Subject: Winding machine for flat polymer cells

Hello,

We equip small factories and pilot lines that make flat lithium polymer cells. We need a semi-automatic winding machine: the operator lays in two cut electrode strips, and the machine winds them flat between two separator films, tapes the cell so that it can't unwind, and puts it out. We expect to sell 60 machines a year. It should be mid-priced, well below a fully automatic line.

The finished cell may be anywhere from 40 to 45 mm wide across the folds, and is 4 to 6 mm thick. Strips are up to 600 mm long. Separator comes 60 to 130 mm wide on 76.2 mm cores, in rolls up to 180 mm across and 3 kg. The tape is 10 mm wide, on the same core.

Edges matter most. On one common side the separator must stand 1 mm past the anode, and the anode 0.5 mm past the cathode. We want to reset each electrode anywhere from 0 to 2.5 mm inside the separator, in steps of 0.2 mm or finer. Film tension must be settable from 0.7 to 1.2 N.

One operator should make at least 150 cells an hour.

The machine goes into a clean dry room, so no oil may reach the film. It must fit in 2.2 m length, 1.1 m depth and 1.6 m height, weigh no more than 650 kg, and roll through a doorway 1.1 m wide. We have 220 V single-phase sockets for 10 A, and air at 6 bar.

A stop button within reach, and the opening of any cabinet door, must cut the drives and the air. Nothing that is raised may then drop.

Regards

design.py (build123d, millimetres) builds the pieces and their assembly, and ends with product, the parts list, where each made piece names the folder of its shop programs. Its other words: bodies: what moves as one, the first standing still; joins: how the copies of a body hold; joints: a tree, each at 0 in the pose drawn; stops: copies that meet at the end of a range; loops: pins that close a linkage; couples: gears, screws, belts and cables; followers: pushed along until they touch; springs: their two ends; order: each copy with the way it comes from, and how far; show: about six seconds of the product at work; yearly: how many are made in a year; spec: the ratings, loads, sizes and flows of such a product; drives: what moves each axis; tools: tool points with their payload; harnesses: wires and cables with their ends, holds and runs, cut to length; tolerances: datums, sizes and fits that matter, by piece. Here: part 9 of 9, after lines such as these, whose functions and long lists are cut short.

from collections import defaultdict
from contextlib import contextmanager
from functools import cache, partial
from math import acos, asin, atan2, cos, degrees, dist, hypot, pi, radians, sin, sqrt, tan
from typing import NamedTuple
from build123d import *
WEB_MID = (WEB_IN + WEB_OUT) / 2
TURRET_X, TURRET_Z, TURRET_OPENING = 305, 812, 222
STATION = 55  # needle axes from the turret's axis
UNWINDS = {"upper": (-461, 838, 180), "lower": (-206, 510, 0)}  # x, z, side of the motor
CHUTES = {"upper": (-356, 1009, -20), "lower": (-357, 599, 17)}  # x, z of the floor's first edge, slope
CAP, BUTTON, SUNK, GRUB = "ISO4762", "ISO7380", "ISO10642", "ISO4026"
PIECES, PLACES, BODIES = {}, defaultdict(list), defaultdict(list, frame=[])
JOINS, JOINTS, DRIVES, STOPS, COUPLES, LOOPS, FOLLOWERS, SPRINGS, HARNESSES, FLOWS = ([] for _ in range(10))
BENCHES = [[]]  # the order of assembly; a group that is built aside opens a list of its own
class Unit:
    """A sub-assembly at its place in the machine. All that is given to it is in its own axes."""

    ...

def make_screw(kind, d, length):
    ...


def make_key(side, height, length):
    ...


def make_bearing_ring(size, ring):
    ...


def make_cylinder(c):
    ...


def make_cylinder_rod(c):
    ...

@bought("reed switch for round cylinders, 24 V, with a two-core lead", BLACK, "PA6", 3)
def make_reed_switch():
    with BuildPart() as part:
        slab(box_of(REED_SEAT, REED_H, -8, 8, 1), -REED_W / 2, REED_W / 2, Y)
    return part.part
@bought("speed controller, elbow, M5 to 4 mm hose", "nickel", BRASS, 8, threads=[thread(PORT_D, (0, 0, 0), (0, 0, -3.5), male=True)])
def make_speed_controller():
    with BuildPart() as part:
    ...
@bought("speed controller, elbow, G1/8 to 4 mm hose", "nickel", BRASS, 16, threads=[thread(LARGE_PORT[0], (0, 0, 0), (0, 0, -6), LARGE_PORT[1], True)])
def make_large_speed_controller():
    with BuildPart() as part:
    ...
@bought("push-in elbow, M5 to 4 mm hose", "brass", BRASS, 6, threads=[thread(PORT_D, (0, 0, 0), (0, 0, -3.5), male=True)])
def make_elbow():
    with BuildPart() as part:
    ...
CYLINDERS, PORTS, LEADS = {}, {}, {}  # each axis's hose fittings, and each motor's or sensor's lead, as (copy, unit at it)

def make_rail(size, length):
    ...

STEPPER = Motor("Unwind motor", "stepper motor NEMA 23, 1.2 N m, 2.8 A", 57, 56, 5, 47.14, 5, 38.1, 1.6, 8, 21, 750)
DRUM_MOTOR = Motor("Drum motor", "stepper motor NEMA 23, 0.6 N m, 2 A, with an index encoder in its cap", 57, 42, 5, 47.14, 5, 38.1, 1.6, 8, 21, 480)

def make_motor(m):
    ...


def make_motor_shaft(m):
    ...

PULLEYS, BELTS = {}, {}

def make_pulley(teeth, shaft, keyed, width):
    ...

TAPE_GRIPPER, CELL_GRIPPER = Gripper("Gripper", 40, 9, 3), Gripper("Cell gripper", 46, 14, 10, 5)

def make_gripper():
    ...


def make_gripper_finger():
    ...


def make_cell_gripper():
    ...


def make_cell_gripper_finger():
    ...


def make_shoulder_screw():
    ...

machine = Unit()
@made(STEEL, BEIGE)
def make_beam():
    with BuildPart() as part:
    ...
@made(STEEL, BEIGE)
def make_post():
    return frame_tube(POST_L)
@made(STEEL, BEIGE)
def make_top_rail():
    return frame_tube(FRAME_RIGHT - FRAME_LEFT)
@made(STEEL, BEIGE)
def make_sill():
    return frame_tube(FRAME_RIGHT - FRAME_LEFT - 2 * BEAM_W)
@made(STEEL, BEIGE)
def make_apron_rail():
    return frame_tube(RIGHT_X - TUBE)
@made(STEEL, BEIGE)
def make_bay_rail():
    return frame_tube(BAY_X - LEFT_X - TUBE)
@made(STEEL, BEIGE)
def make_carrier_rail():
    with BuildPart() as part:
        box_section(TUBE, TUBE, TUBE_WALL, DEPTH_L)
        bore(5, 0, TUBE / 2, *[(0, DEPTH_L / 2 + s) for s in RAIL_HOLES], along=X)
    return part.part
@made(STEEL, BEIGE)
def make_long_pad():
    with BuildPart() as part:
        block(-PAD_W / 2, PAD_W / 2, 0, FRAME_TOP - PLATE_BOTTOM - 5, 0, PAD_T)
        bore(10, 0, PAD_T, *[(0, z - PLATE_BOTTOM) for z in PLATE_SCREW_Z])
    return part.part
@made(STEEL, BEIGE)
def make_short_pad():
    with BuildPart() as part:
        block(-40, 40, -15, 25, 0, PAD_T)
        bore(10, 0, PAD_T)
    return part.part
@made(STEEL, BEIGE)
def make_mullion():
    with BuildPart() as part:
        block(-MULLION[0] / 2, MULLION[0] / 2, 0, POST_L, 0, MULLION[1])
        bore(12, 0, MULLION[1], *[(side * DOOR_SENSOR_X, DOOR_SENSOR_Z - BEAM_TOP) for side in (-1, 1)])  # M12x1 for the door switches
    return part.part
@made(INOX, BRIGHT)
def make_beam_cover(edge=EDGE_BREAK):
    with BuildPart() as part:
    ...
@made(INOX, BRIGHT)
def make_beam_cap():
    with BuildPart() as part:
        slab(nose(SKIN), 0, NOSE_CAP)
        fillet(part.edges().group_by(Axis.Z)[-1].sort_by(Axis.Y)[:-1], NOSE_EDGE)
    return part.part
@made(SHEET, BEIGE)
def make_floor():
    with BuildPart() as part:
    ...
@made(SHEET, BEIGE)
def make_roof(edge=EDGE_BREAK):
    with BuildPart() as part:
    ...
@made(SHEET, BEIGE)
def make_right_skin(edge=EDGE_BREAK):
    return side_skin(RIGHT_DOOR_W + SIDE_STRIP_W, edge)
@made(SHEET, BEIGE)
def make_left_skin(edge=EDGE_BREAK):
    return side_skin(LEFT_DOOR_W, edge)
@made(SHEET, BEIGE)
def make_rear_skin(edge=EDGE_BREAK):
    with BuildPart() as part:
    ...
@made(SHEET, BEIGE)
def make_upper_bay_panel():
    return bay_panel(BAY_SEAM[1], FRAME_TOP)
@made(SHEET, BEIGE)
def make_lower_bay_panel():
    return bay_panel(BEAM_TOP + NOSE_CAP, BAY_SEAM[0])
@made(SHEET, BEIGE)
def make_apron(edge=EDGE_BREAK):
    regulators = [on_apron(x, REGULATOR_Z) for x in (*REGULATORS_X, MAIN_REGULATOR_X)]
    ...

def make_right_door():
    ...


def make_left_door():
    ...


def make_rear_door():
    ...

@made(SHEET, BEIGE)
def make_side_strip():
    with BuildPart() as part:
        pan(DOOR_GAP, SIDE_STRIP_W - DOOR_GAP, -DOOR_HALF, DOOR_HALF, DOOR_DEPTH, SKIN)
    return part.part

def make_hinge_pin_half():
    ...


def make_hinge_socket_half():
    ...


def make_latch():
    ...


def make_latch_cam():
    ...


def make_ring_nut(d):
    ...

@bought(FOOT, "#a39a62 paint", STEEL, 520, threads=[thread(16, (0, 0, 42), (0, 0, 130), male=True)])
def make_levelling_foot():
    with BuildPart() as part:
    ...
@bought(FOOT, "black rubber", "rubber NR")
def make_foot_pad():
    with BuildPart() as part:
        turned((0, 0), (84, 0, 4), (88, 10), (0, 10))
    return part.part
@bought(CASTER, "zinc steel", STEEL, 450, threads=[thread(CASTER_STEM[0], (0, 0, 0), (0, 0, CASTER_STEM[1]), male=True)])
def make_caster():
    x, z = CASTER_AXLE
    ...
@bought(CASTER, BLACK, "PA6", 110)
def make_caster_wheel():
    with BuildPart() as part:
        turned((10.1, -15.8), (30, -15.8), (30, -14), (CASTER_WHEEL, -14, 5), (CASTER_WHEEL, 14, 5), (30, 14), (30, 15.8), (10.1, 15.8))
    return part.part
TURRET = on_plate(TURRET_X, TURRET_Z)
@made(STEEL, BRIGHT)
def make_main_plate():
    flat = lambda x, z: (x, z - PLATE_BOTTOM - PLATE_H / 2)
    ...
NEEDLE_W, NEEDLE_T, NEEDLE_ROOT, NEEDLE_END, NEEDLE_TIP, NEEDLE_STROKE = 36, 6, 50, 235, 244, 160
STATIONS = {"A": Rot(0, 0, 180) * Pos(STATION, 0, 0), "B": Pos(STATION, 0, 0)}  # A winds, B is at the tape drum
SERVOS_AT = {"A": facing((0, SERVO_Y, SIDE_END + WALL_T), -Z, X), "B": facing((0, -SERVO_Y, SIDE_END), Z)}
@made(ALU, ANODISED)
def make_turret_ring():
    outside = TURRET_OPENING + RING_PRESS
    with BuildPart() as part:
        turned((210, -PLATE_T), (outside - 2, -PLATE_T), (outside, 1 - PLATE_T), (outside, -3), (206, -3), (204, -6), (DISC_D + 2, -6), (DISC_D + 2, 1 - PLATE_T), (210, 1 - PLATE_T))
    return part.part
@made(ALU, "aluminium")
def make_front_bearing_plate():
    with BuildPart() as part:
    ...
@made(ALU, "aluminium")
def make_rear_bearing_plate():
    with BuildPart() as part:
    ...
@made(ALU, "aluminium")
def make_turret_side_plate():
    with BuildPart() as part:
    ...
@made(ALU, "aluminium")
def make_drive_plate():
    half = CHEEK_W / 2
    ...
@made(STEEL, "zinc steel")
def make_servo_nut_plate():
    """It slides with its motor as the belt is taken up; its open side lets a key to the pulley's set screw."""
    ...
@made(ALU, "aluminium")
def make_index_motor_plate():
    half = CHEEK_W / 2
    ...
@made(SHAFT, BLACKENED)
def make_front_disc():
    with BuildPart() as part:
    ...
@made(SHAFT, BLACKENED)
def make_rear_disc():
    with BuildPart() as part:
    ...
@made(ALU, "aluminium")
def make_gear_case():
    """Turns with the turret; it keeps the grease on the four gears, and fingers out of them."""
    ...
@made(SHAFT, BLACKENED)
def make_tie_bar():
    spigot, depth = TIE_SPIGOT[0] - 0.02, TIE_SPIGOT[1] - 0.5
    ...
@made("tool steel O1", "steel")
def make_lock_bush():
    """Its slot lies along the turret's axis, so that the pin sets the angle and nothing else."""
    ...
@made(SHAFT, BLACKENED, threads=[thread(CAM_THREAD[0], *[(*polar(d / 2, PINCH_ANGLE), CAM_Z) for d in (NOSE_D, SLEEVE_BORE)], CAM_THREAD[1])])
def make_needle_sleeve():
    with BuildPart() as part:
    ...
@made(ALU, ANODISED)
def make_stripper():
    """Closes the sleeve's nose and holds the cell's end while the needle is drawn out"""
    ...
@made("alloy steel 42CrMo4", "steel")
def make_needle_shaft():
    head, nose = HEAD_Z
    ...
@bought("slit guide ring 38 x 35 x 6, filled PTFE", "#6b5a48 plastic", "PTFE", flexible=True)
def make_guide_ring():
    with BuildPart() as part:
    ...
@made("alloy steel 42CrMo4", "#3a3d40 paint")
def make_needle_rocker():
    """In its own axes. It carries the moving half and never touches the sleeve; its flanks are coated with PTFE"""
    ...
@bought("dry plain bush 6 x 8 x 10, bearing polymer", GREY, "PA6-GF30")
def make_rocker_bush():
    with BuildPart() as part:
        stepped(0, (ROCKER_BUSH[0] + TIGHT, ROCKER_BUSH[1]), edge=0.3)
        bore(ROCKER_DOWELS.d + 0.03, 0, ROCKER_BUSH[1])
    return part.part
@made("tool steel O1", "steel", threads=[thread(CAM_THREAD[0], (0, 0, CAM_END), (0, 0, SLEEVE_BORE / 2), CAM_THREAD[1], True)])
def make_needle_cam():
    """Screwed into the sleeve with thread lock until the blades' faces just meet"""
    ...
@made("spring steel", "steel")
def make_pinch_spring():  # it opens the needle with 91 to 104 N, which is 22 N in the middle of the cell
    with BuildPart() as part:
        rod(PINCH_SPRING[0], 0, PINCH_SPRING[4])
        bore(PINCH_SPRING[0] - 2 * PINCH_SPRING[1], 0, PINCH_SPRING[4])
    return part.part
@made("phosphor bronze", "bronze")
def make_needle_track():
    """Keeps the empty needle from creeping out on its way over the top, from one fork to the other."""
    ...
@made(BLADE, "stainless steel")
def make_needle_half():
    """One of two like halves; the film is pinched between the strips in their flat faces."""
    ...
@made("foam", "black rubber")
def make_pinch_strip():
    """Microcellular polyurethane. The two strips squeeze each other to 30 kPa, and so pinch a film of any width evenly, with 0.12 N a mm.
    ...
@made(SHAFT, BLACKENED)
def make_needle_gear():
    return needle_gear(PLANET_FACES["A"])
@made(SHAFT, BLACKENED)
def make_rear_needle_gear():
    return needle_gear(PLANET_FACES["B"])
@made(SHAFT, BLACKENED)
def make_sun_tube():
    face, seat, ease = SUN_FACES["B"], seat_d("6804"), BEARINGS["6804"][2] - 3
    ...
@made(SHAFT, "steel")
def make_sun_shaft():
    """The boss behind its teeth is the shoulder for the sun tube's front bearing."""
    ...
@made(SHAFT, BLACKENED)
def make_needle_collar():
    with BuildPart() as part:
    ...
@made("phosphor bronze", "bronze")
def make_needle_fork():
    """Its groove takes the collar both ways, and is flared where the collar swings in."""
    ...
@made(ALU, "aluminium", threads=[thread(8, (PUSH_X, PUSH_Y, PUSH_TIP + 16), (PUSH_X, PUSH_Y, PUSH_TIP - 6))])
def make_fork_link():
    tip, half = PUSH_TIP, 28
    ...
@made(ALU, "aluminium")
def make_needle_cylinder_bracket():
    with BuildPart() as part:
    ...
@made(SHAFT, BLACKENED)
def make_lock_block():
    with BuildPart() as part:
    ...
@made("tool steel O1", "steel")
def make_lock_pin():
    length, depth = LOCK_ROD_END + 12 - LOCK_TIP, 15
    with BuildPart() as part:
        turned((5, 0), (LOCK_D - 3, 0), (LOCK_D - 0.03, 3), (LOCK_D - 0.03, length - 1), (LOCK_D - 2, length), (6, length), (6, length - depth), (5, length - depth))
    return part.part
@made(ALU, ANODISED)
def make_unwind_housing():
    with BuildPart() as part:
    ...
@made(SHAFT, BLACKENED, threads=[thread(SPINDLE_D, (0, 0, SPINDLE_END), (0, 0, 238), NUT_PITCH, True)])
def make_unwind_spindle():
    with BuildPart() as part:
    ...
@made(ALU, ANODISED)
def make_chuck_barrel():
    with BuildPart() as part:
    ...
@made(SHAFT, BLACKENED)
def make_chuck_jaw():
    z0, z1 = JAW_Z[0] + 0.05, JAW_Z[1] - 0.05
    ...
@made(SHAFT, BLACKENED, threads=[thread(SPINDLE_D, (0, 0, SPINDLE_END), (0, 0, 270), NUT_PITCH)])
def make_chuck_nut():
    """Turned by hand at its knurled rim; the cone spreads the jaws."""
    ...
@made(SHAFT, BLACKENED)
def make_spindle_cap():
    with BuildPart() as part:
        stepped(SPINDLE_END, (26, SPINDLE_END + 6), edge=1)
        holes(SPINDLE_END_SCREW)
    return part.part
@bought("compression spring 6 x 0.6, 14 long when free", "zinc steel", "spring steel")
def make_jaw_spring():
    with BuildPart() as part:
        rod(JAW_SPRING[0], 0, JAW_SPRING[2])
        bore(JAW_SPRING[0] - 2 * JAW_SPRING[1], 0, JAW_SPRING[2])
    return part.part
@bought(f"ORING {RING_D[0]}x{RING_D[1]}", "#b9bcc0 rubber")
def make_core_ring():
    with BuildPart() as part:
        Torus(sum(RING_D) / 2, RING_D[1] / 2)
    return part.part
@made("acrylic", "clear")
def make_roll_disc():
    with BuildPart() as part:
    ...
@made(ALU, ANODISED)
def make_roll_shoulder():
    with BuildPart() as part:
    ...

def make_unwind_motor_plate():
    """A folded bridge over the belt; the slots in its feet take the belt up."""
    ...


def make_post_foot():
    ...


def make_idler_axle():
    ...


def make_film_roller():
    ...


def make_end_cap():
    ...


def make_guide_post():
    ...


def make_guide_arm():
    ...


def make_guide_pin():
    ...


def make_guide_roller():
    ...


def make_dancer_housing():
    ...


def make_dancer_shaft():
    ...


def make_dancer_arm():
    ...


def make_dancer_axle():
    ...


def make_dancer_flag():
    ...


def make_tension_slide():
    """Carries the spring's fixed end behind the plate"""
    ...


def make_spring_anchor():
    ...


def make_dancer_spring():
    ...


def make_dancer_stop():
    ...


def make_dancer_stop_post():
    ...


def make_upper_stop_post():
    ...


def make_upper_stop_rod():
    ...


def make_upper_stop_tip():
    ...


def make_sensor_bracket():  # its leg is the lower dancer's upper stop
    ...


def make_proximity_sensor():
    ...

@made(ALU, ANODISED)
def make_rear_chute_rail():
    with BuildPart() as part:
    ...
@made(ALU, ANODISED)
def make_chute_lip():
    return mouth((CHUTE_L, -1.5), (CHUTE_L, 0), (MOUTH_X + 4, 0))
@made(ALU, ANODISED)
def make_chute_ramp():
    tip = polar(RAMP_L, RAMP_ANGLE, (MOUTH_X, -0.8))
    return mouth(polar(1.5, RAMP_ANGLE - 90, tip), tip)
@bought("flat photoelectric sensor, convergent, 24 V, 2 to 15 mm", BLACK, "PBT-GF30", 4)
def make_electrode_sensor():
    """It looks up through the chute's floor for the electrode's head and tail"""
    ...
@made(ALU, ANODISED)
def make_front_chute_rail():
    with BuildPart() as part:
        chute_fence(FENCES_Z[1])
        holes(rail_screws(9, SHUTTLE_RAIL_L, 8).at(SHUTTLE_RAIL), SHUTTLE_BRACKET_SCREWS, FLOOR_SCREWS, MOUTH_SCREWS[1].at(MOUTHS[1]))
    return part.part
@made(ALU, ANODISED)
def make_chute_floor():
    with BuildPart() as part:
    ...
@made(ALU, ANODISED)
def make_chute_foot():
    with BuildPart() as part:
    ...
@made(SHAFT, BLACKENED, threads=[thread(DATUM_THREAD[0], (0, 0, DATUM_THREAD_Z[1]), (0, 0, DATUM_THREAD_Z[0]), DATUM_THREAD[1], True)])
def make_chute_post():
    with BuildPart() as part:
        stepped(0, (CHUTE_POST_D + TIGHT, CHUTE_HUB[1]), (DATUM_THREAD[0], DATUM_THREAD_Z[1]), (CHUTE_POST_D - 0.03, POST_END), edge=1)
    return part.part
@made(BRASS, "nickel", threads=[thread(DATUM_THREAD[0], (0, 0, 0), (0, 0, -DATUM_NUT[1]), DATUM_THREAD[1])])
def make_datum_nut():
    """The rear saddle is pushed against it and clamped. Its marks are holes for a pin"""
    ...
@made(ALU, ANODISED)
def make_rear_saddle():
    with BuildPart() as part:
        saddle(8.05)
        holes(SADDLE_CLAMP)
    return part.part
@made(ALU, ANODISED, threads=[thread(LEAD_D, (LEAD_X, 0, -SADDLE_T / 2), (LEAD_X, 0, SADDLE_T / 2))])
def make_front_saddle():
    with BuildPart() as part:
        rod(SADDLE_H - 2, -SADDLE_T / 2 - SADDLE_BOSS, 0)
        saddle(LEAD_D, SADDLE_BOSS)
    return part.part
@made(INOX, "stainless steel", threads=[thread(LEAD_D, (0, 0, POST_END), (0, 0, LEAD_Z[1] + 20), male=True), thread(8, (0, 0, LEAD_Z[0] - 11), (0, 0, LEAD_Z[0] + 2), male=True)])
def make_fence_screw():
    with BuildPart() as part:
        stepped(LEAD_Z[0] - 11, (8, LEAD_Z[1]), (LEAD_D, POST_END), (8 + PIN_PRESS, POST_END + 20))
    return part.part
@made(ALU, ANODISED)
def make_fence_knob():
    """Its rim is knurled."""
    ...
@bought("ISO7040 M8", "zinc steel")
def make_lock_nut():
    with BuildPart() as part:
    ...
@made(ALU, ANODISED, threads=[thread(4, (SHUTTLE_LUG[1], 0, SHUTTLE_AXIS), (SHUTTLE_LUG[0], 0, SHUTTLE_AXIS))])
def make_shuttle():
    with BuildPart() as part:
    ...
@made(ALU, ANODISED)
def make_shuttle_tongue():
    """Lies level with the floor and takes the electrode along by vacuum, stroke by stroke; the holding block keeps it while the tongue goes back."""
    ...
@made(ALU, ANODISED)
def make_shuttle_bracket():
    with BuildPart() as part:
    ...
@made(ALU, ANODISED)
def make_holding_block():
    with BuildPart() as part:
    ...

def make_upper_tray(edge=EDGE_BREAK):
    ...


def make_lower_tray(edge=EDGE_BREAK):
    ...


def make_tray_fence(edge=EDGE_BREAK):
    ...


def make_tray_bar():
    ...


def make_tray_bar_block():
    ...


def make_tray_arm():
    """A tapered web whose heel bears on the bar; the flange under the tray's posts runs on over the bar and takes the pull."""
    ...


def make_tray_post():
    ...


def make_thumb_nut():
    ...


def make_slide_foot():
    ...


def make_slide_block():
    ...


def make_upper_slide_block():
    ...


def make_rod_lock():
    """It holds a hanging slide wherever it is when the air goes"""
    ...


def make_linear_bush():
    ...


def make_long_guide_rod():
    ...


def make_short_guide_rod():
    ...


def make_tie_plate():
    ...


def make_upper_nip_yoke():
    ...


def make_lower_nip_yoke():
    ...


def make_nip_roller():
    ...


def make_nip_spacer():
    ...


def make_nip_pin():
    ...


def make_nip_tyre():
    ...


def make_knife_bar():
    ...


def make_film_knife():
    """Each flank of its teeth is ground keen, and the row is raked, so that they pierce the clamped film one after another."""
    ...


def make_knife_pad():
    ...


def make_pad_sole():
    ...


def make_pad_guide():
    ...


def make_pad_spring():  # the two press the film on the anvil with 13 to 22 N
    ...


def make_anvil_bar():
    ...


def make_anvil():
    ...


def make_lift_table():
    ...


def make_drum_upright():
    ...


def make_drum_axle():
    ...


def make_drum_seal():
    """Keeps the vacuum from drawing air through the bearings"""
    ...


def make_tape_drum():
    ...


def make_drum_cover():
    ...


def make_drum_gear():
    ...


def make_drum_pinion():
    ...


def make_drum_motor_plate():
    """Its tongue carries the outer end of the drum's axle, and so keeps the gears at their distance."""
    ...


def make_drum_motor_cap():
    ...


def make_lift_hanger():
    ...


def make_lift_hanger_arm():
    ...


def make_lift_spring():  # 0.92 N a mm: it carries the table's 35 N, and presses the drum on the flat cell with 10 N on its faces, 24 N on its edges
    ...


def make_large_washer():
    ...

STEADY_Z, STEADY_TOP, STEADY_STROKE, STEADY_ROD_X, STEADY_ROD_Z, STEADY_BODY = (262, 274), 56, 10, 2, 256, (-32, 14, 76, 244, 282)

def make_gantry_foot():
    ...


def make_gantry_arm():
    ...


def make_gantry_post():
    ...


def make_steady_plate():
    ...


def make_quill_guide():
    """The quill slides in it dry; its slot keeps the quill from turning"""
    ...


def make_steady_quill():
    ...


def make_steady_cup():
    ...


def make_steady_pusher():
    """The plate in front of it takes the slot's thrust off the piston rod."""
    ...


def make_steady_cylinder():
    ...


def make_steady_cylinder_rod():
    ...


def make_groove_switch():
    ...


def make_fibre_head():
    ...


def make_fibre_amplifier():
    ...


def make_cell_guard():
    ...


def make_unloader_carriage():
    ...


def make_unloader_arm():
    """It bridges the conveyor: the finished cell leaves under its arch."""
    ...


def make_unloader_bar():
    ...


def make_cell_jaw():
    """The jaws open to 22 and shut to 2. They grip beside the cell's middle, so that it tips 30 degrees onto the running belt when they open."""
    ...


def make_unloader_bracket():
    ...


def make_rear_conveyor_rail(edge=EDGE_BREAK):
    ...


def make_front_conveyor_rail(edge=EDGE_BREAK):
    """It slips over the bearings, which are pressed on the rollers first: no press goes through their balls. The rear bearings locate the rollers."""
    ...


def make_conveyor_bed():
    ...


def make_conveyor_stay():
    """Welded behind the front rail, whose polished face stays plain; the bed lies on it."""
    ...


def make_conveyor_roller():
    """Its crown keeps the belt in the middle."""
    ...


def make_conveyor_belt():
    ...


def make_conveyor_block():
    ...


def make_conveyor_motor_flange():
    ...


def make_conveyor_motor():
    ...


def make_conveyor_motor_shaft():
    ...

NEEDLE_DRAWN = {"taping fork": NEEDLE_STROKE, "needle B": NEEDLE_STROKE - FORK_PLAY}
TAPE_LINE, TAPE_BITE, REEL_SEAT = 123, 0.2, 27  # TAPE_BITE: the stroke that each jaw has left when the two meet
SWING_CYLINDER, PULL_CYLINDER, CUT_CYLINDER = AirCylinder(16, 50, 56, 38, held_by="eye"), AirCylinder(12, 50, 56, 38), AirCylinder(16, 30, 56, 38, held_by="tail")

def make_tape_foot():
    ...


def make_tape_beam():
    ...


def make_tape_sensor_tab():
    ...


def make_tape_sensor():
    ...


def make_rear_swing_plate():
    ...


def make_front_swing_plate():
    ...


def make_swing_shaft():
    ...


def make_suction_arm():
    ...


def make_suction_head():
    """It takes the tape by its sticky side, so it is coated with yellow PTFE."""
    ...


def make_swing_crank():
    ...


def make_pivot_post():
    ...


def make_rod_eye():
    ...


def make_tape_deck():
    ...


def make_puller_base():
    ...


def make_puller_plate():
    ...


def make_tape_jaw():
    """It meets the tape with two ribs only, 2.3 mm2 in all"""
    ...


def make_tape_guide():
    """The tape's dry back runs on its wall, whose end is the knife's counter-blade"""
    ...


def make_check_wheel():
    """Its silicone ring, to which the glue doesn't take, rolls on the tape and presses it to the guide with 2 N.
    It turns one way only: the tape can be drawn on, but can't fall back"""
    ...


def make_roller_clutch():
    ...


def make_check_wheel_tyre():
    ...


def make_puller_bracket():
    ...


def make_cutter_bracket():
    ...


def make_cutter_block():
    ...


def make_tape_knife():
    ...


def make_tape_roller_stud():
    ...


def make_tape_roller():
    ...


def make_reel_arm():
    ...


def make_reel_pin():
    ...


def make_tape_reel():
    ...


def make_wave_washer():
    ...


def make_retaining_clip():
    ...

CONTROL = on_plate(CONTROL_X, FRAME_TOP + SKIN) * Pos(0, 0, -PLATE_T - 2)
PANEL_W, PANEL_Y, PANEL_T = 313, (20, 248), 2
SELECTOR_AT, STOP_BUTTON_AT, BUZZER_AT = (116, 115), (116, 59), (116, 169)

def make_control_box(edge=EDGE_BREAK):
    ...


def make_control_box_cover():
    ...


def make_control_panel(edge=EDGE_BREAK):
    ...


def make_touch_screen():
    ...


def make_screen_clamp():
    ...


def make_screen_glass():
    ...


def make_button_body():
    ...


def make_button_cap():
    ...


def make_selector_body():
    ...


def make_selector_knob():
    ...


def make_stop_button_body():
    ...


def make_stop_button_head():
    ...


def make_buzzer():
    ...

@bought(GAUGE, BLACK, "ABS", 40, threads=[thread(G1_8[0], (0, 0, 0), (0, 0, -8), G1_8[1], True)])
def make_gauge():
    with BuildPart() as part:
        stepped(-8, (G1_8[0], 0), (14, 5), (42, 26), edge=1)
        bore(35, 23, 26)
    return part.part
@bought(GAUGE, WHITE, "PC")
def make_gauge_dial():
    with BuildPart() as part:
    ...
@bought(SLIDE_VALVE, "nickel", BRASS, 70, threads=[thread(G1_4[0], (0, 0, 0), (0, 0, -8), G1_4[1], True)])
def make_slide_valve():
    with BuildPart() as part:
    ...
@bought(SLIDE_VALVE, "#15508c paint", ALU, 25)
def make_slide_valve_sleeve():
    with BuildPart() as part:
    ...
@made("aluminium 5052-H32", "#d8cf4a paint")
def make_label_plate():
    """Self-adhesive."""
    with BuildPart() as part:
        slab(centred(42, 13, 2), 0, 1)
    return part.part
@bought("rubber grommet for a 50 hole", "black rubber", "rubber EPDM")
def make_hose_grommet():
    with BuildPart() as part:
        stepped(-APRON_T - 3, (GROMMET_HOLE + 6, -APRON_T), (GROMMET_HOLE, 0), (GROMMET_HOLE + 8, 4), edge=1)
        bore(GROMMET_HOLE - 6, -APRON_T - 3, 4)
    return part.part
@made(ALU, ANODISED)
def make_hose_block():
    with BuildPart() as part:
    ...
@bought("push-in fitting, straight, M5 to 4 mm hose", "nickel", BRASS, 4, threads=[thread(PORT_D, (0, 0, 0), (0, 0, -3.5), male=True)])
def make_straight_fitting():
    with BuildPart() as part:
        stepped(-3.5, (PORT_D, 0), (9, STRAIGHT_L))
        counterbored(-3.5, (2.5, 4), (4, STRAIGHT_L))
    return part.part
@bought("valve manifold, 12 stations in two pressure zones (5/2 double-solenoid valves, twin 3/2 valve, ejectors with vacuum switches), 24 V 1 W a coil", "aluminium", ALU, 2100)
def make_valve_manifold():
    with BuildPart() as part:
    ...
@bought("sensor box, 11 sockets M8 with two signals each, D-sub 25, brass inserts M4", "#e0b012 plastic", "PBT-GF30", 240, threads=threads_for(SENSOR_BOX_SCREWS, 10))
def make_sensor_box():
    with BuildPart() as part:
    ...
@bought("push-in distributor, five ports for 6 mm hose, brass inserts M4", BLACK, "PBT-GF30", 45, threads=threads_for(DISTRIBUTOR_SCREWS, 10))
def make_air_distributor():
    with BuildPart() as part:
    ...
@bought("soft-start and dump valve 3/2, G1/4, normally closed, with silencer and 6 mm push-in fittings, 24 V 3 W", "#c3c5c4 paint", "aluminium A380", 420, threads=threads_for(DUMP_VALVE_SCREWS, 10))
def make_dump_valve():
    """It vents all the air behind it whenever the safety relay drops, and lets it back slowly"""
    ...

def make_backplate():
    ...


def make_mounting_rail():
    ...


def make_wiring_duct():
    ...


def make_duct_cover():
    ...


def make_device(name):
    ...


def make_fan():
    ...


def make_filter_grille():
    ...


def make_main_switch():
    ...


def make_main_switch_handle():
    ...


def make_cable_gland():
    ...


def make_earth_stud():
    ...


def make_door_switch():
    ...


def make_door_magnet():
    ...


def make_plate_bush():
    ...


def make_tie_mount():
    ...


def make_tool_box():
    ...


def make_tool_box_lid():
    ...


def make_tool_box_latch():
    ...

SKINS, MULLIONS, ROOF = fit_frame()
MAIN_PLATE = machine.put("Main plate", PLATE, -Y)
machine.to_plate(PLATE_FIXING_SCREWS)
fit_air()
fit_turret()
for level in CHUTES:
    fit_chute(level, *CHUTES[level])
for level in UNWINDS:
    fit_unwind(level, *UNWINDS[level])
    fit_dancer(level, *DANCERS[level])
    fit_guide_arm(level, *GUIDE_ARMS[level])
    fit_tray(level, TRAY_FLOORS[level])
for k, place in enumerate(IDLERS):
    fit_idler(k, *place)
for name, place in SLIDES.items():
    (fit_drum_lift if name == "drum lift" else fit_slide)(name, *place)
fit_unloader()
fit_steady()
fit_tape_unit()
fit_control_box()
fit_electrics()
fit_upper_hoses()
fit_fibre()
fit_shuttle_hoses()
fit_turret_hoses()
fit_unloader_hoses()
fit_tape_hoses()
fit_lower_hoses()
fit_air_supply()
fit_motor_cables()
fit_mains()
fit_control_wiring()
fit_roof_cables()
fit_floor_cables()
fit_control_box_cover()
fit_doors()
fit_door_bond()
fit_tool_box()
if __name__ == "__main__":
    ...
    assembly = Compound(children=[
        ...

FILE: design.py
        *[at * make_pulley(*PULLEYS["Pulley 40T bore 20"]) for at in PLACES["Pulley 40T bore 20"]],  # Pulley 40T bore 20
        *[at * make_unwind_motor_plate() for at in PLACES["Unwind motor plate"]],  # Unwind motor plate
        *[at * make_motor(STEPPER) for at in PLACES["Unwind motor"]],  # Unwind motor
        *[at * make_motor_shaft(STEPPER) for at in PLACES["Unwind motor shaft"]],  # Unwind motor shaft
        *[at * make_screw(CAP, 4, 12) for at in PLACES["Cap screw M4x12"]],  # Cap screw M4x12
        *[at * make_pulley(*PULLEYS["Pulley 20T bore 8"]) for at in PLACES["Pulley 20T bore 8"]],  # Pulley 20T bore 8
        *[at * make_screw(CAP, 5, 12) for at in PLACES["Cap screw M5x12"]],  # Cap screw M5x12
        *[at * make_dancer_housing() for at in PLACES["Dancer housing"]],  # Dancer housing
        *[at * make_bearing_ring("6001", "inner") for at in PLACES["Bearing 6001 inner ring"]],  # Bearing 6001 inner ring
        *[at * make_bearing_ring("6001", "outer") for at in PLACES["Bearing 6001 outer ring"]],  # Bearing 6001 outer ring
        *[at * make_dancer_shaft() for at in PLACES["Dancer shaft"]],  # Dancer shaft
        *[at * make_dancer_stop_post() for at in PLACES["Dancer stop post"]],  # Dancer stop post
        *[at * make_dancer_stop() for at in PLACES["Dancer stop"]],  # Dancer stop
        *[at * make_screw(CAP, 8, 90) for at in PLACES["Cap screw M8x90"]],  # Cap screw M8x90
        *[at * make_dancer_arm() for at in PLACES["Dancer arm"]],  # Dancer arm
        *[at * make_dancer_axle() for at in PLACES["Dancer axle"]],  # Dancer axle
        *[at * make_film_roller() for at in PLACES["Film roller"]],  # Film roller
        *[at * make_bearing_ring("6801", "inner") for at in PLACES["Bearing 6801 inner ring"]],  # Bearing 6801 inner ring
        *[at * make_bearing_ring("6801", "outer") for at in PLACES["Bearing 6801 outer ring"]],  # Bearing 6801 outer ring
        *[at * make_dancer_flag() for at in PLACES["Dancer flag"]],  # Dancer flag
        *[at * make_tension_slide() for at in PLACES["Tension slide"]],  # Tension slide
        *[at * make_spring_anchor() for at in PLACES["Spring anchor"]],  # Spring anchor
        *[at * make_dancer_spring() for at in PLACES["Dancer spring"]],  # Dancer spring
        *[at * make_sensor_bracket() for at in PLACES["Sensor bracket"]],  # Sensor bracket
        *[at * make_proximity_sensor() for at in PLACES["Proximity sensor"]],  # Proximity sensor
        *[at * make_ring_nut(12) for at in PLACES["Ring nut M12"]],  # Ring nut M12
        PLACES["Upper stop post"][0] * make_upper_stop_post(),  # Upper stop post-1
        PLACES["Upper stop rod"][0] * make_upper_stop_rod(),  # Upper stop rod-1
        PLACES["Upper stop tip"][0] * make_upper_stop_tip(),  # Upper stop tip-1
        *[at * make_post_foot() for at in PLACES["Post foot"]],  # Post foot
        *[at * make_guide_post() for at in PLACES["Guide post"]],  # Guide post
        *[at * make_guide_pin() for at in PLACES["Guide pin"]],  # Guide pin
        *[at * make_guide_roller() for at in PLACES["Guide roller"]],  # Guide roller
        *[at * make_retaining_clip() for at in PLACES["Retaining clip"]],  # Retaining clip
        *[at * make_guide_arm() for at in PLACES["Guide arm"]],  # Guide arm
        *[at * make_screw(SUNK, 6, 16) for at in PLACES["Countersunk screw M6x16"]],  # Countersunk screw M6x16
        *[at * make_tray_bar_block() for at in PLACES["Tray bar block"]],  # Tray bar block
        *[at * make_tray_bar() for at in PLACES["Tray bar"]],  # Tray bar
        *[at * make_tray_arm() for at in PLACES["Tray arm"]],  # Tray arm
        PLACES["Upper tray"][0] * make_upper_tray(),  # Upper tray-1
        *[at * make_tray_post() for at in PLACES["Tray post"]],  # Tray post
        *[at * make_tray_fence() for at in PLACES["Tray fence"]],  # Tray fence
        *[at * make_thumb_nut() for at in PLACES["Thumb nut"]],  # Thumb nut
        PLACES["Lower tray"][0] * make_lower_tray(),  # Lower tray-1
        *[at * make_idler_axle() for at in PLACES["Idler axle"]],  # Idler axle
        *[at * make_end_cap() for at in PLACES["End cap"]],  # End cap
        *[at * make_screw(SUNK, 5, 16) for at in PLACES["Countersunk screw M5x16"]],  # Countersunk screw M5x16
        *[at * make_upper_slide_block() for at in PLACES["Upper slide block"]],  # Upper slide block
        *[at * make_rod_lock() for at in PLACES["Rod lock"]],  # Rod lock
        *[at * make_slide_foot() for at in PLACES["Slide foot"]],  # Slide foot
        *[at * make_linear_bush() for at in PLACES["Linear bush"]],  # Linear bush
        *[at * make_long_guide_rod() for at in PLACES["Long guide rod"]],  # Long guide rod
        *[at * make_tie_plate() for at in PLACES["Tie plate"]],  # Tie plate
        PLACES["Cylinder 12x125"][0] * make_cylinder(CYLINDERS["Cylinder 12x125"]),  # Cylinder 12x125-1
        PLACES["Cylinder 12x125 rod"][0] * make_cylinder_rod(CYLINDERS["Cylinder 12x125"]),  # Cylinder 12x125 rod-1
        PLACES["Upper nip yoke"][0] * make_upper_nip_yoke(),  # Upper nip yoke-1
        *[at * make_nip_roller() for at in PLACES["Nip roller"]],  # Nip roller
        *[at * make_bearing_ring("688", "inner") for at in PLACES["Bearing 688 inner ring"]],  # Bearing 688 inner ring
        *[at * make_bearing_ring("688", "outer") for at in PLACES["Bearing 688 outer ring"]],  # Bearing 688 outer ring
        *[at * make_nip_tyre() for at in PLACES["Nip tyre"]],  # Nip tyre
        *[at * make_nip_spacer() for at in PLACES["Nip spacer"]],  # Nip spacer
        *[at * make_nip_pin() for at in PLACES["Nip pin"]],  # Nip pin
        PLACES["Cylinder 12x175"][0] * make_cylinder(CYLINDERS["Cylinder 12x175"]),  # Cylinder 12x175-1
        PLACES["Cylinder 12x175 rod"][0] * make_cylinder_rod(CYLINDERS["Cylinder 12x175"]),  # Cylinder 12x175 rod-1
        PLACES["Knife bar"][0] * make_knife_bar(),  # Knife bar-1
        PLACES["Film knife"][0] * make_film_knife(),  # Film knife-1
        *[at * make_pad_spring() for at in PLACES["Pad spring"]],  # Pad spring
        PLACES["Knife pad"][0] * make_knife_pad(),  # Knife pad-1
        PLACES["Pad sole"][0] * make_pad_sole(),  # Pad sole-1
        *[at * make_pad_guide() for at in PLACES["Pad guide"]],  # Pad guide
        *[at * make_slide_block() for at in PLACES["Slide block"]],  # Slide block
        *[at * make_short_guide_rod() for at in PLACES["Short guide rod"]],  # Short guide rod
        PLACES["Cylinder 12x65"][0] * make_cylinder(CYLINDERS["Cylinder 12x65"]),  # Cylinder 12x65-1
        PLACES["Cylinder 12x65 rod"][0] * make_cylinder_rod(CYLINDERS["Cylinder 12x65"]),  # Cylinder 12x65 rod-1
        PLACES["Lower nip yoke"][0] * make_lower_nip_yoke(),  # Lower nip yoke-1
        PLACES["Cylinder 12x100"][0] * make_cylinder(CYLINDERS["Cylinder 12x100"]),  # Cylinder 12x100-1
        PLACES["Cylinder 12x100 rod"][0] * make_cylinder_rod(CYLINDERS["Cylinder 12x100"]),  # Cylinder 12x100 rod-1
        PLACES["Anvil bar"][0] * make_anvil_bar(),  # Anvil bar-1
        PLACES["Anvil"][0] * make_anvil(),  # Anvil-1
        PLACES["Lift table"][0] * make_lift_table(),  # Lift table-1
        PLACES["Drum upright"][0] * make_drum_upright(),  # Drum upright-1
        PLACES["Drum axle"][0] * make_drum_axle(),  # Drum axle-1
        PLACES["Tape drum"][0] * make_tape_drum(),  # Tape drum-1
        PLACES["Drum cover"][0] * make_drum_cover(),  # Drum cover-1
        PLACES["Drum gear"][0] * make_drum_gear(),  # Drum gear-1
        *[at * make_drum_seal() for at in PLACES["Drum seal"]],  # Drum seal
        PLACES["Drum motor plate"][0] * make_drum_motor_plate(),  # Drum motor plate-1
        PLACES["Drum motor"][0] * make_motor(DRUM_MOTOR),  # Drum motor-1
        PLACES["Drum motor shaft"][0] * make_motor_shaft(DRUM_MOTOR),  # Drum motor shaft-1
        PLACES["Drum motor cap"][0] * make_drum_motor_cap(),  # Drum motor cap-1
        PLACES["Drum pinion"][0] * make_drum_pinion(),  # Drum pinion-1
        *[at * make_screw(CAP, 4, 20) for at in PLACES["Cap screw M4x20"]],  # Cap screw M4x20
        PLACES["Lift hanger"][0] * make_lift_hanger(),  # Lift hanger-1
        PLACES["Lift hanger arm"][0] * make_lift_hanger_arm(),  # Lift hanger arm-1
        PLACES["Cylinder 20x85"][0] * make_cylinder(CYLINDERS["Cylinder 20x85"]),  # Cylinder 20x85-1
        PLACES["Cylinder 20x85 rod"][0] * make_cylinder_rod(CYLINDERS["Cylinder 20x85"]),  # Cylinder 20x85 rod-1
        PLACES["Large washer"][0] * make_large_washer(),  # Large washer-1
        PLACES["Lift spring"][0] * make_lift_spring(),  # Lift spring-1
        PLACES["Rear conveyor rail"][0] * make_rear_conveyor_rail(),  # Rear conveyor rail-1
        PLACES["Conveyor bed"][0] * make_conveyor_bed(),  # Conveyor bed-1
        PLACES["Conveyor block"][0] * make_conveyor_block(),  # Conveyor block-1
        *[at * make_conveyor_roller() for at in PLACES["Conveyor roller"]],  # Conveyor roller
        PLACES["Conveyor belt"][0] * make_conveyor_belt(),  # Conveyor belt-1
        PLACES["Front conveyor rail"][0] * make_front_conveyor_rail(),  # Front conveyor rail-1
        *[at * make_conveyor_stay() for at in PLACES["Conveyor stay"]],  # Conveyor stay
        PLACES["Conveyor motor flange"][0] * make_conveyor_motor_flange(),  # Conveyor motor flange-1
        PLACES["Conveyor motor"][0] * make_conveyor_motor(),  # Conveyor motor-1
        PLACES["Conveyor motor shaft"][0] * make_conveyor_motor_shaft(),  # Conveyor motor shaft-1
        *[at * make_rail(15, 160) for at in PLACES["Rail 15x160"]],  # Rail 15x160
        PLACES["Unloader carriage"][0] * make_unloader_carriage(),  # Unloader carriage-1
        PLACES["Unloader arm"][0] * make_unloader_arm(),  # Unloader arm-1
        PLACES["Unloader bar"][0] * make_unloader_bar(),  # Unloader bar-1
        PLACES["Cell gripper"][0] * make_cell_gripper(),  # Cell gripper-1
        *[at * make_cell_gripper_finger() for at in PLACES["Cell gripper finger"]],  # Cell gripper finger
        *[at * make_screw(CAP, 3, 30) for at in PLACES["Cap screw M3x30"]],  # Cap screw M3x30
        *[at * make_cell_jaw() for at in PLACES["Cell jaw"]],  # Cell jaw
        PLACES["Unloader bracket"][0] * make_unloader_bracket(),  # Unloader bracket-1
        PLACES["Cylinder 16x100"][0] * make_cylinder(CYLINDERS["Cylinder 16x100"]),  # Cylinder 16x100-1
        PLACES["Cylinder 16x100 rod"][0] * make_cylinder_rod(CYLINDERS["Cylinder 16x100"]),  # Cylinder 16x100 rod-1
        PLACES["Gantry foot"][0] * make_gantry_foot(),  # Gantry foot-1
        PLACES["Gantry arm"][0] * make_gantry_arm(),  # Gantry arm-1
        PLACES["Gantry post"][0] * make_gantry_post(),  # Gantry post-1
        PLACES["Steady plate"][0] * make_steady_plate(),  # Steady plate-1
        PLACES["Steady pusher"][0] * make_steady_pusher(),  # Steady pusher-1
        PLACES["Quill guide"][0] * make_quill_guide(),  # Quill guide-1
        PLACES["Steady quill"][0] * make_steady_quill(),  # Steady quill-1
        PLACES["Steady cup"][0] * make_steady_cup(),  # Steady cup-1
        *[at * make_shoulder_screw() for at in PLACES["Shoulder screw"]],  # Shoulder screw
        PLACES["Steady cylinder"][0] * make_steady_cylinder(),  # Steady cylinder-1
        PLACES["Steady cylinder rod"][0] * make_steady_cylinder_rod(),  # Steady cylinder rod-1
        *[at * make_screw(CAP, 4, 80) for at in PLACES["Cap screw M4x80"]],  # Cap screw M4x80
        *[at * make_groove_switch() for at in PLACES["Groove switch"]],  # Groove switch
        PLACES["Cell guard"][0] * make_cell_guard(),  # Cell guard-1
        PLACES["Fibre head"][0] * make_fibre_head(),  # Fibre head-1
        PLACES["Fibre amplifier"][0] * make_fibre_amplifier(),  # Fibre amplifier-1
        PLACES["Tape beam"][0] * make_tape_beam(),  # Tape beam-1

        PLACES["Tape foot"][0] * make_tape_foot(),  # Tape foot-1
        PLACES["Rear swing plate"][0] * make_rear_swing_plate(),  # Rear swing plate-1
        PLACES["Front swing plate"][0] * make_front_swing_plate(),  # Front swing plate-1
        PLACES["Suction arm"][0] * make_suction_arm(),  # Suction arm-1
        PLACES["Suction head"][0] * make_suction_head(),  # Suction head-1
        PLACES["Swing shaft"][0] * make_swing_shaft(),  # Swing shaft-1
        PLACES["Key 4x4x14"][0] * make_key(4, 4, 14),  # Key 4x4x14-1
        PLACES["Swing crank"][0] * make_swing_crank(),  # Swing crank-1
        PLACES["Pivot post"][0] * make_pivot_post(),  # Pivot post-1
        PLACES["Cylinder 16x50"][0] * make_cylinder(CYLINDERS["Cylinder 16x50"]),  # Cylinder 16x50-1
        PLACES["Cylinder 16x50 rod"][0] * make_cylinder_rod(CYLINDERS["Cylinder 16x50"]),  # Cylinder 16x50 rod-1
        PLACES["Rod eye"][0] * make_rod_eye(),  # Rod eye-1
        PLACES["Tape deck"][0] * make_tape_deck(),  # Tape deck-1
        PLACES["Puller base"][0] * make_puller_base(),  # Puller base-1
        PLACES["Puller plate"][0] * make_puller_plate(),  # Puller plate-1
        PLACES["Gripper"][0] * make_gripper(),  # Gripper-1
        *[at * make_gripper_finger() for at in PLACES["Gripper finger"]],  # Gripper finger
        *[at * make_tape_jaw() for at in PLACES["Tape jaw"]],  # Tape jaw
        PLACES["Puller bracket"][0] * make_puller_bracket(),  # Puller bracket-1
        PLACES["Cylinder 12x50"][0] * make_cylinder(CYLINDERS["Cylinder 12x50"]),  # Cylinder 12x50-1
        PLACES["Cylinder 12x50 rod"][0] * make_cylinder_rod(CYLINDERS["Cylinder 12x50"]),  # Cylinder 12x50 rod-1
        PLACES["Tape guide"][0] * make_tape_guide(),  # Tape guide-1
        PLACES["Check wheel"][0] * make_check_wheel(),  # Check wheel-1
        PLACES["Roller clutch"][0] * make_roller_clutch(),  # Roller clutch-1
        PLACES["Check wheel tyre"][0] * make_check_wheel_tyre(),  # Check wheel tyre-1
        PLACES["Cutter bracket"][0] * make_cutter_bracket(),  # Cutter bracket-1
        PLACES["Cylinder 16x30"][0] * make_cylinder(CYLINDERS["Cylinder 16x30"]),  # Cylinder 16x30-1
        PLACES["Cylinder 16x30 rod"][0] * make_cylinder_rod(CYLINDERS["Cylinder 16x30"]),  # Cylinder 16x30 rod-1
        PLACES["Cutter block"][0] * make_cutter_block(),  # Cutter block-1
        PLACES["Tape knife"][0] * make_tape_knife(),  # Tape knife-1
        PLACES["Reel arm"][0] * make_reel_arm(),  # Reel arm-1
        PLACES["Tape roller stud"][0] * make_tape_roller_stud(),  # Tape roller stud-1
        PLACES["Tape roller"][0] * make_tape_roller(),  # Tape roller-1
        PLACES["Reel pin"][0] * make_reel_pin(),  # Reel pin-1
        PLACES["Tape reel"][0] * make_tape_reel(),  # Tape reel-1
        PLACES["Wave washer"][0] * make_wave_washer(),  # Wave washer-1
        PLACES["Tape sensor tab"][0] * make_tape_sensor_tab(),  # Tape sensor tab-1
        PLACES["Tape sensor"][0] * make_tape_sensor(),  # Tape sensor-1
        PLACES["Control box"][0] * make_control_box(),  # Control box-1
        PLACES["Control panel"][0] * make_control_panel(),  # Control panel-1
        PLACES["Touch screen"][0] * make_touch_screen(),  # Touch screen-1
        PLACES["Screen glass"][0] * make_screen_glass(),  # Screen glass-1
        *[at * make_screen_clamp() for at in PLACES["Screen clamp"]],  # Screen clamp
        *[at * make_button_body() for at in PLACES["Button body"]],  # Button body
        PLACES["Red button cap"][0] * make_button_cap(),  # Red button cap-1
        *[at * make_ring_nut(16) for at in PLACES["Ring nut M16"]],  # Ring nut M16
        PLACES["Blue button cap"][0] * make_button_cap(),  # Blue button cap-1
        PLACES["Yellow button cap"][0] * make_button_cap(),  # Yellow button cap-1
        PLACES["Selector body"][0] * make_selector_body(),  # Selector body-1
        PLACES["Selector knob"][0] * make_selector_knob(),  # Selector knob-1
        *[at * make_ring_nut(22) for at in PLACES["Ring nut M22"]],  # Ring nut M22
        PLACES["Stop button body"][0] * make_stop_button_body(),  # Stop button body-1
        PLACES["Stop button head"][0] * make_stop_button_head(),  # Stop button head-1
        PLACES["Buzzer"][0] * make_buzzer(),  # Buzzer-1
        *[at * make_earth_stud() for at in PLACES["Earth stud"]],  # Earth stud
        *[at * make_door_switch() for at in PLACES["Door switch"]],  # Door switch
        PLACES["Fan"][0] * make_fan(),  # Fan-1
        PLACES["Filter grille"][0] * make_filter_grille(),  # Filter grille-1
        PLACES["Backplate"][0] * make_backplate(),  # Backplate-1
        *[at * make_mounting_rail() for at in PLACES["Mounting rail"]],  # Mounting rail
        *[at * make_wiring_duct() for at in PLACES["Wiring duct"]],  # Wiring duct
        PLACES["Circuit breaker"][0] * make_device("Circuit breaker"),  # Circuit breaker-1
        *[at * make_device("Contactor") for at in PLACES["Contactor"]],  # Contactor
        PLACES["Safety relay"][0] * make_device("Safety relay"),  # Safety relay-1
        PLACES["Power supply"][0] * make_device("Power supply"),  # Power supply-1
        PLACES["Fuse block"][0] * make_device("Fuse block"),  # Fuse block-1
        PLACES["Controller"][0] * make_device("Controller"),  # Controller-1
        PLACES["Extension module"][0] * make_device("Extension module"),  # Extension module-1
        *[at * make_device("Terminal strip") for at in PLACES["Terminal strip"]],  # Terminal strip
        *[at * make_device("Servo drive") for at in PLACES["Servo drive"]],  # Servo drive
        PLACES["Stepper driver"][0] * make_device("Stepper driver"),  # Stepper driver-1
        PLACES["Main switch"][0] * make_main_switch(),  # Main switch-1
        PLACES["Main switch handle"][0] * make_main_switch_handle(),  # Main switch handle-1
        PLACES["Cable gland"][0] * make_cable_gland(),  # Cable gland-1
        PLACES["Ring nut M20"][0] * make_ring_nut(20),  # Ring nut M20-1
        *[at * make_plate_bush() for at in PLACES["Plate bush"]],  # Plate bush
        *[at * make_tie_mount() for at in PLACES["Tie mount"]],  # Tie mount
        *[at * make_duct_cover() for at in PLACES["Duct cover"]],  # Duct cover
        PLACES["Control box cover"][0] * make_control_box_cover(),  # Control box cover-1
        *[at * make_latch_cam() for at in PLACES["Latch cam"]],  # Latch cam
        PLACES["Right door"][0] * make_right_door(),  # Right door-1
        *[at * make_latch() for at in PLACES["Latch"]],  # Latch
        *[at * make_door_magnet() for at in PLACES["Door magnet"]],  # Door magnet
        *[at * make_hinge_pin_half() for at in PLACES["Hinge pin half"]],  # Hinge pin half
        *[at * make_hinge_socket_half() for at in PLACES["Hinge socket half"]],  # Hinge socket half
        PLACES["Left door"][0] * make_left_door(),  # Left door-1
        *[at * make_rear_door() for at in PLACES["Rear door"]],  # Rear door
        PLACES["Tool box"][0] * make_tool_box(),  # Tool box-1
        PLACES["Tool box lid"][0] * make_tool_box_lid(),  # Tool box lid-1
        *[at * make_tool_box_latch() for at in PLACES["Tool box latch"]],  # Tool box latch
    ])

# One cycle: a finished cell leaves while the next is wound; the turret indexes; the film is cut, and the cell is taped while the other needle starts.
PINCH, WOUND = {"upper nip": 125, "lower nip": 60}, 1620  # the rollers meet with 5 of the lower stroke left
jaws_at = lambda gripper, travel: {f"{gripper} gripper jaw {k}": travel for k in (1, 2)}
winding = lambda share: {"winding A": WOUND * share, "upper unwind": -360 * share, "lower unwind": -360 * share, "upper dancer": 20, "lower dancer": 20}
SHOW = [{"move": {"upper shuttle": 30, "lower shuttle": 30, **jaws_at("cell", 6)}, "seconds": 0.3},
        {"move": {**winding(0.25), **NEEDLE_DRAWN, "tape puller": PULL_CYLINDER.stroke}, "seconds": 0.55, "steady": True},
        {"move": {**winding(0.5), "unloader": 100, **jaws_at("cell", 9), **jaws_at("tape", TAPE_GRIPPER.stroke - TAPE_BITE)}, "seconds": 0.55, "steady": True},
        {"move": {**winding(1), "conveyor": 720, "tape puller": 0}, "seconds": 1.1, "steady": True},
        {"move": {"index lock": 15, "steady cylinder": STEADY_STROKE, "upper shuttle": 0, "lower shuttle": 0, **jaws_at("cell", 0)}, "seconds": 0.3},
        {"move": {"turret": 45}, "seconds": 0.25, "steady": True},
        {"move": {"turret": 135, "taping fork": 0, "winding fork": NEEDLE_STROKE, "upper dancer": 5, "lower dancer": 5, "tape swing": 49}, "seconds": 0.5, "steady": True},
        {"move": {"turret": 180}, "seconds": 0.25, "steady": True},
        {"move": {"index lock": 0, **PINCH, "tape knife": 30}, "seconds": 0.4},
        {"move": {"winding fork": 0, "needle B": 0, "tape knife": 0, **jaws_at("tape", 0)}, "seconds": 0.4},
        {"move": {"steady cylinder": 0, "anvil": 100}, "seconds": 0.3},
        {"move": {"knife": 175}, "seconds": 0.4},
        {"move": {"anvil": 0, "knife": 0, **dict.fromkeys(PINCH, 0), "tape swing": 0}, "seconds": 0.4},
        {"move": {"drum lift": 66}, "seconds": 0.3},  # up to the cell's edge; the piston goes on to 85 against the spring
        {"move": {"winding A": WOUND + 540, "winding B": 1080, "tape drum": 180}, "seconds": 0.5, "steady": True}]

product = {
    "name": "Semi-automatic winding machine for polymer battery cells",
    "yearly": 60,
    "pieces": PIECES,
    "bodies": BODIES,
    "joins": JOINS,
    "joints": JOINTS,
    "drives": DRIVES,
    "stops": STOPS,
    "loops": LOOPS,
    "couples": COUPLES,
    "followers": FOLLOWERS,
    "springs": SPRINGS,
    "harnesses": HARNESSES,
    "tools": [{"on": "Needle half-1", "at": [TURRET_X - STATION, -WEB_MID, TURRET_Z], "payload_kg": 0.2},
              *[{"on": f"Chuck barrel-{k + 1}", "at": [x, -WEB_MID, z], "payload_kg": 3} for k, (x, z, _) in enumerate(UNWINDS.values())]],
    "tolerances": {"together": [["Main plate", "Front bearing plate"], ["Main plate", "Gantry foot"]]},  # set true, screwed tight, then reamed and dowelled
    "order": BENCHES[0],
    "show": SHOW,
    "spec": {"volts": 220, "watts": 1500, "flows": FLOWS,
             "grams": 550000,
             "size": [1910, None, 1409],
             "mates": [["Unwind motor plate-1", "NEMA 23 mount"], ["Drum motor plate-1", "NEMA 23 mount"], ["Unwind housing-1", "housing seat 6004"],
                       ["Drive plate-1", "servo 60 input", Unit(TURRET * SERVOS_AT["A"]).point(0, 0, 0), [0, -1, 0]],
                       ["Dancer housing-1", "housing seat 6001"], ["Slide block-1", "bush seat LM10"], ["Long guide rod-1", "rod LM10"], ["Rail 15x160-1", "mini rail 15"],
                       ["Control panel-1", "22 hole", Unit(CONTROL).point(*STOP_BUTTON_AT, PANEL_T), [0, -1, 0]]],
             "work": [{"drive": "knife", "by": "fluid", "out": "knife", "travel": 175, "newtons": 30, "rated": 68},
                      {"drive": "winding fork", "by": "fluid", "out": "winding fork", "travel": NEEDLE_STROKE, "newtons": 80, "rated": 188},
                      {"drive": "tape swing", "by": "fluid", "out": "suction arm", "travel": 90, "newtons": 600, "rated": 121},
                      {"drive": "unloader", "by": "fluid", "out": "unloader", "travel": 100, "newtons": 20, "rated": 104}],
             "loads": [*[{"on": f"Chuck barrel-{k + 1}", "newtons": 30} for k in range(2)], *[{"on": f"{level.capitalize()} tray-1", "newtons": 50} for level in CHUTES],
                       *[{"joint": f"winding {name}", "newton_metres": 2.4} for name in STATIONS], {"joint": "turret", "newton_metres": 35}]},
}
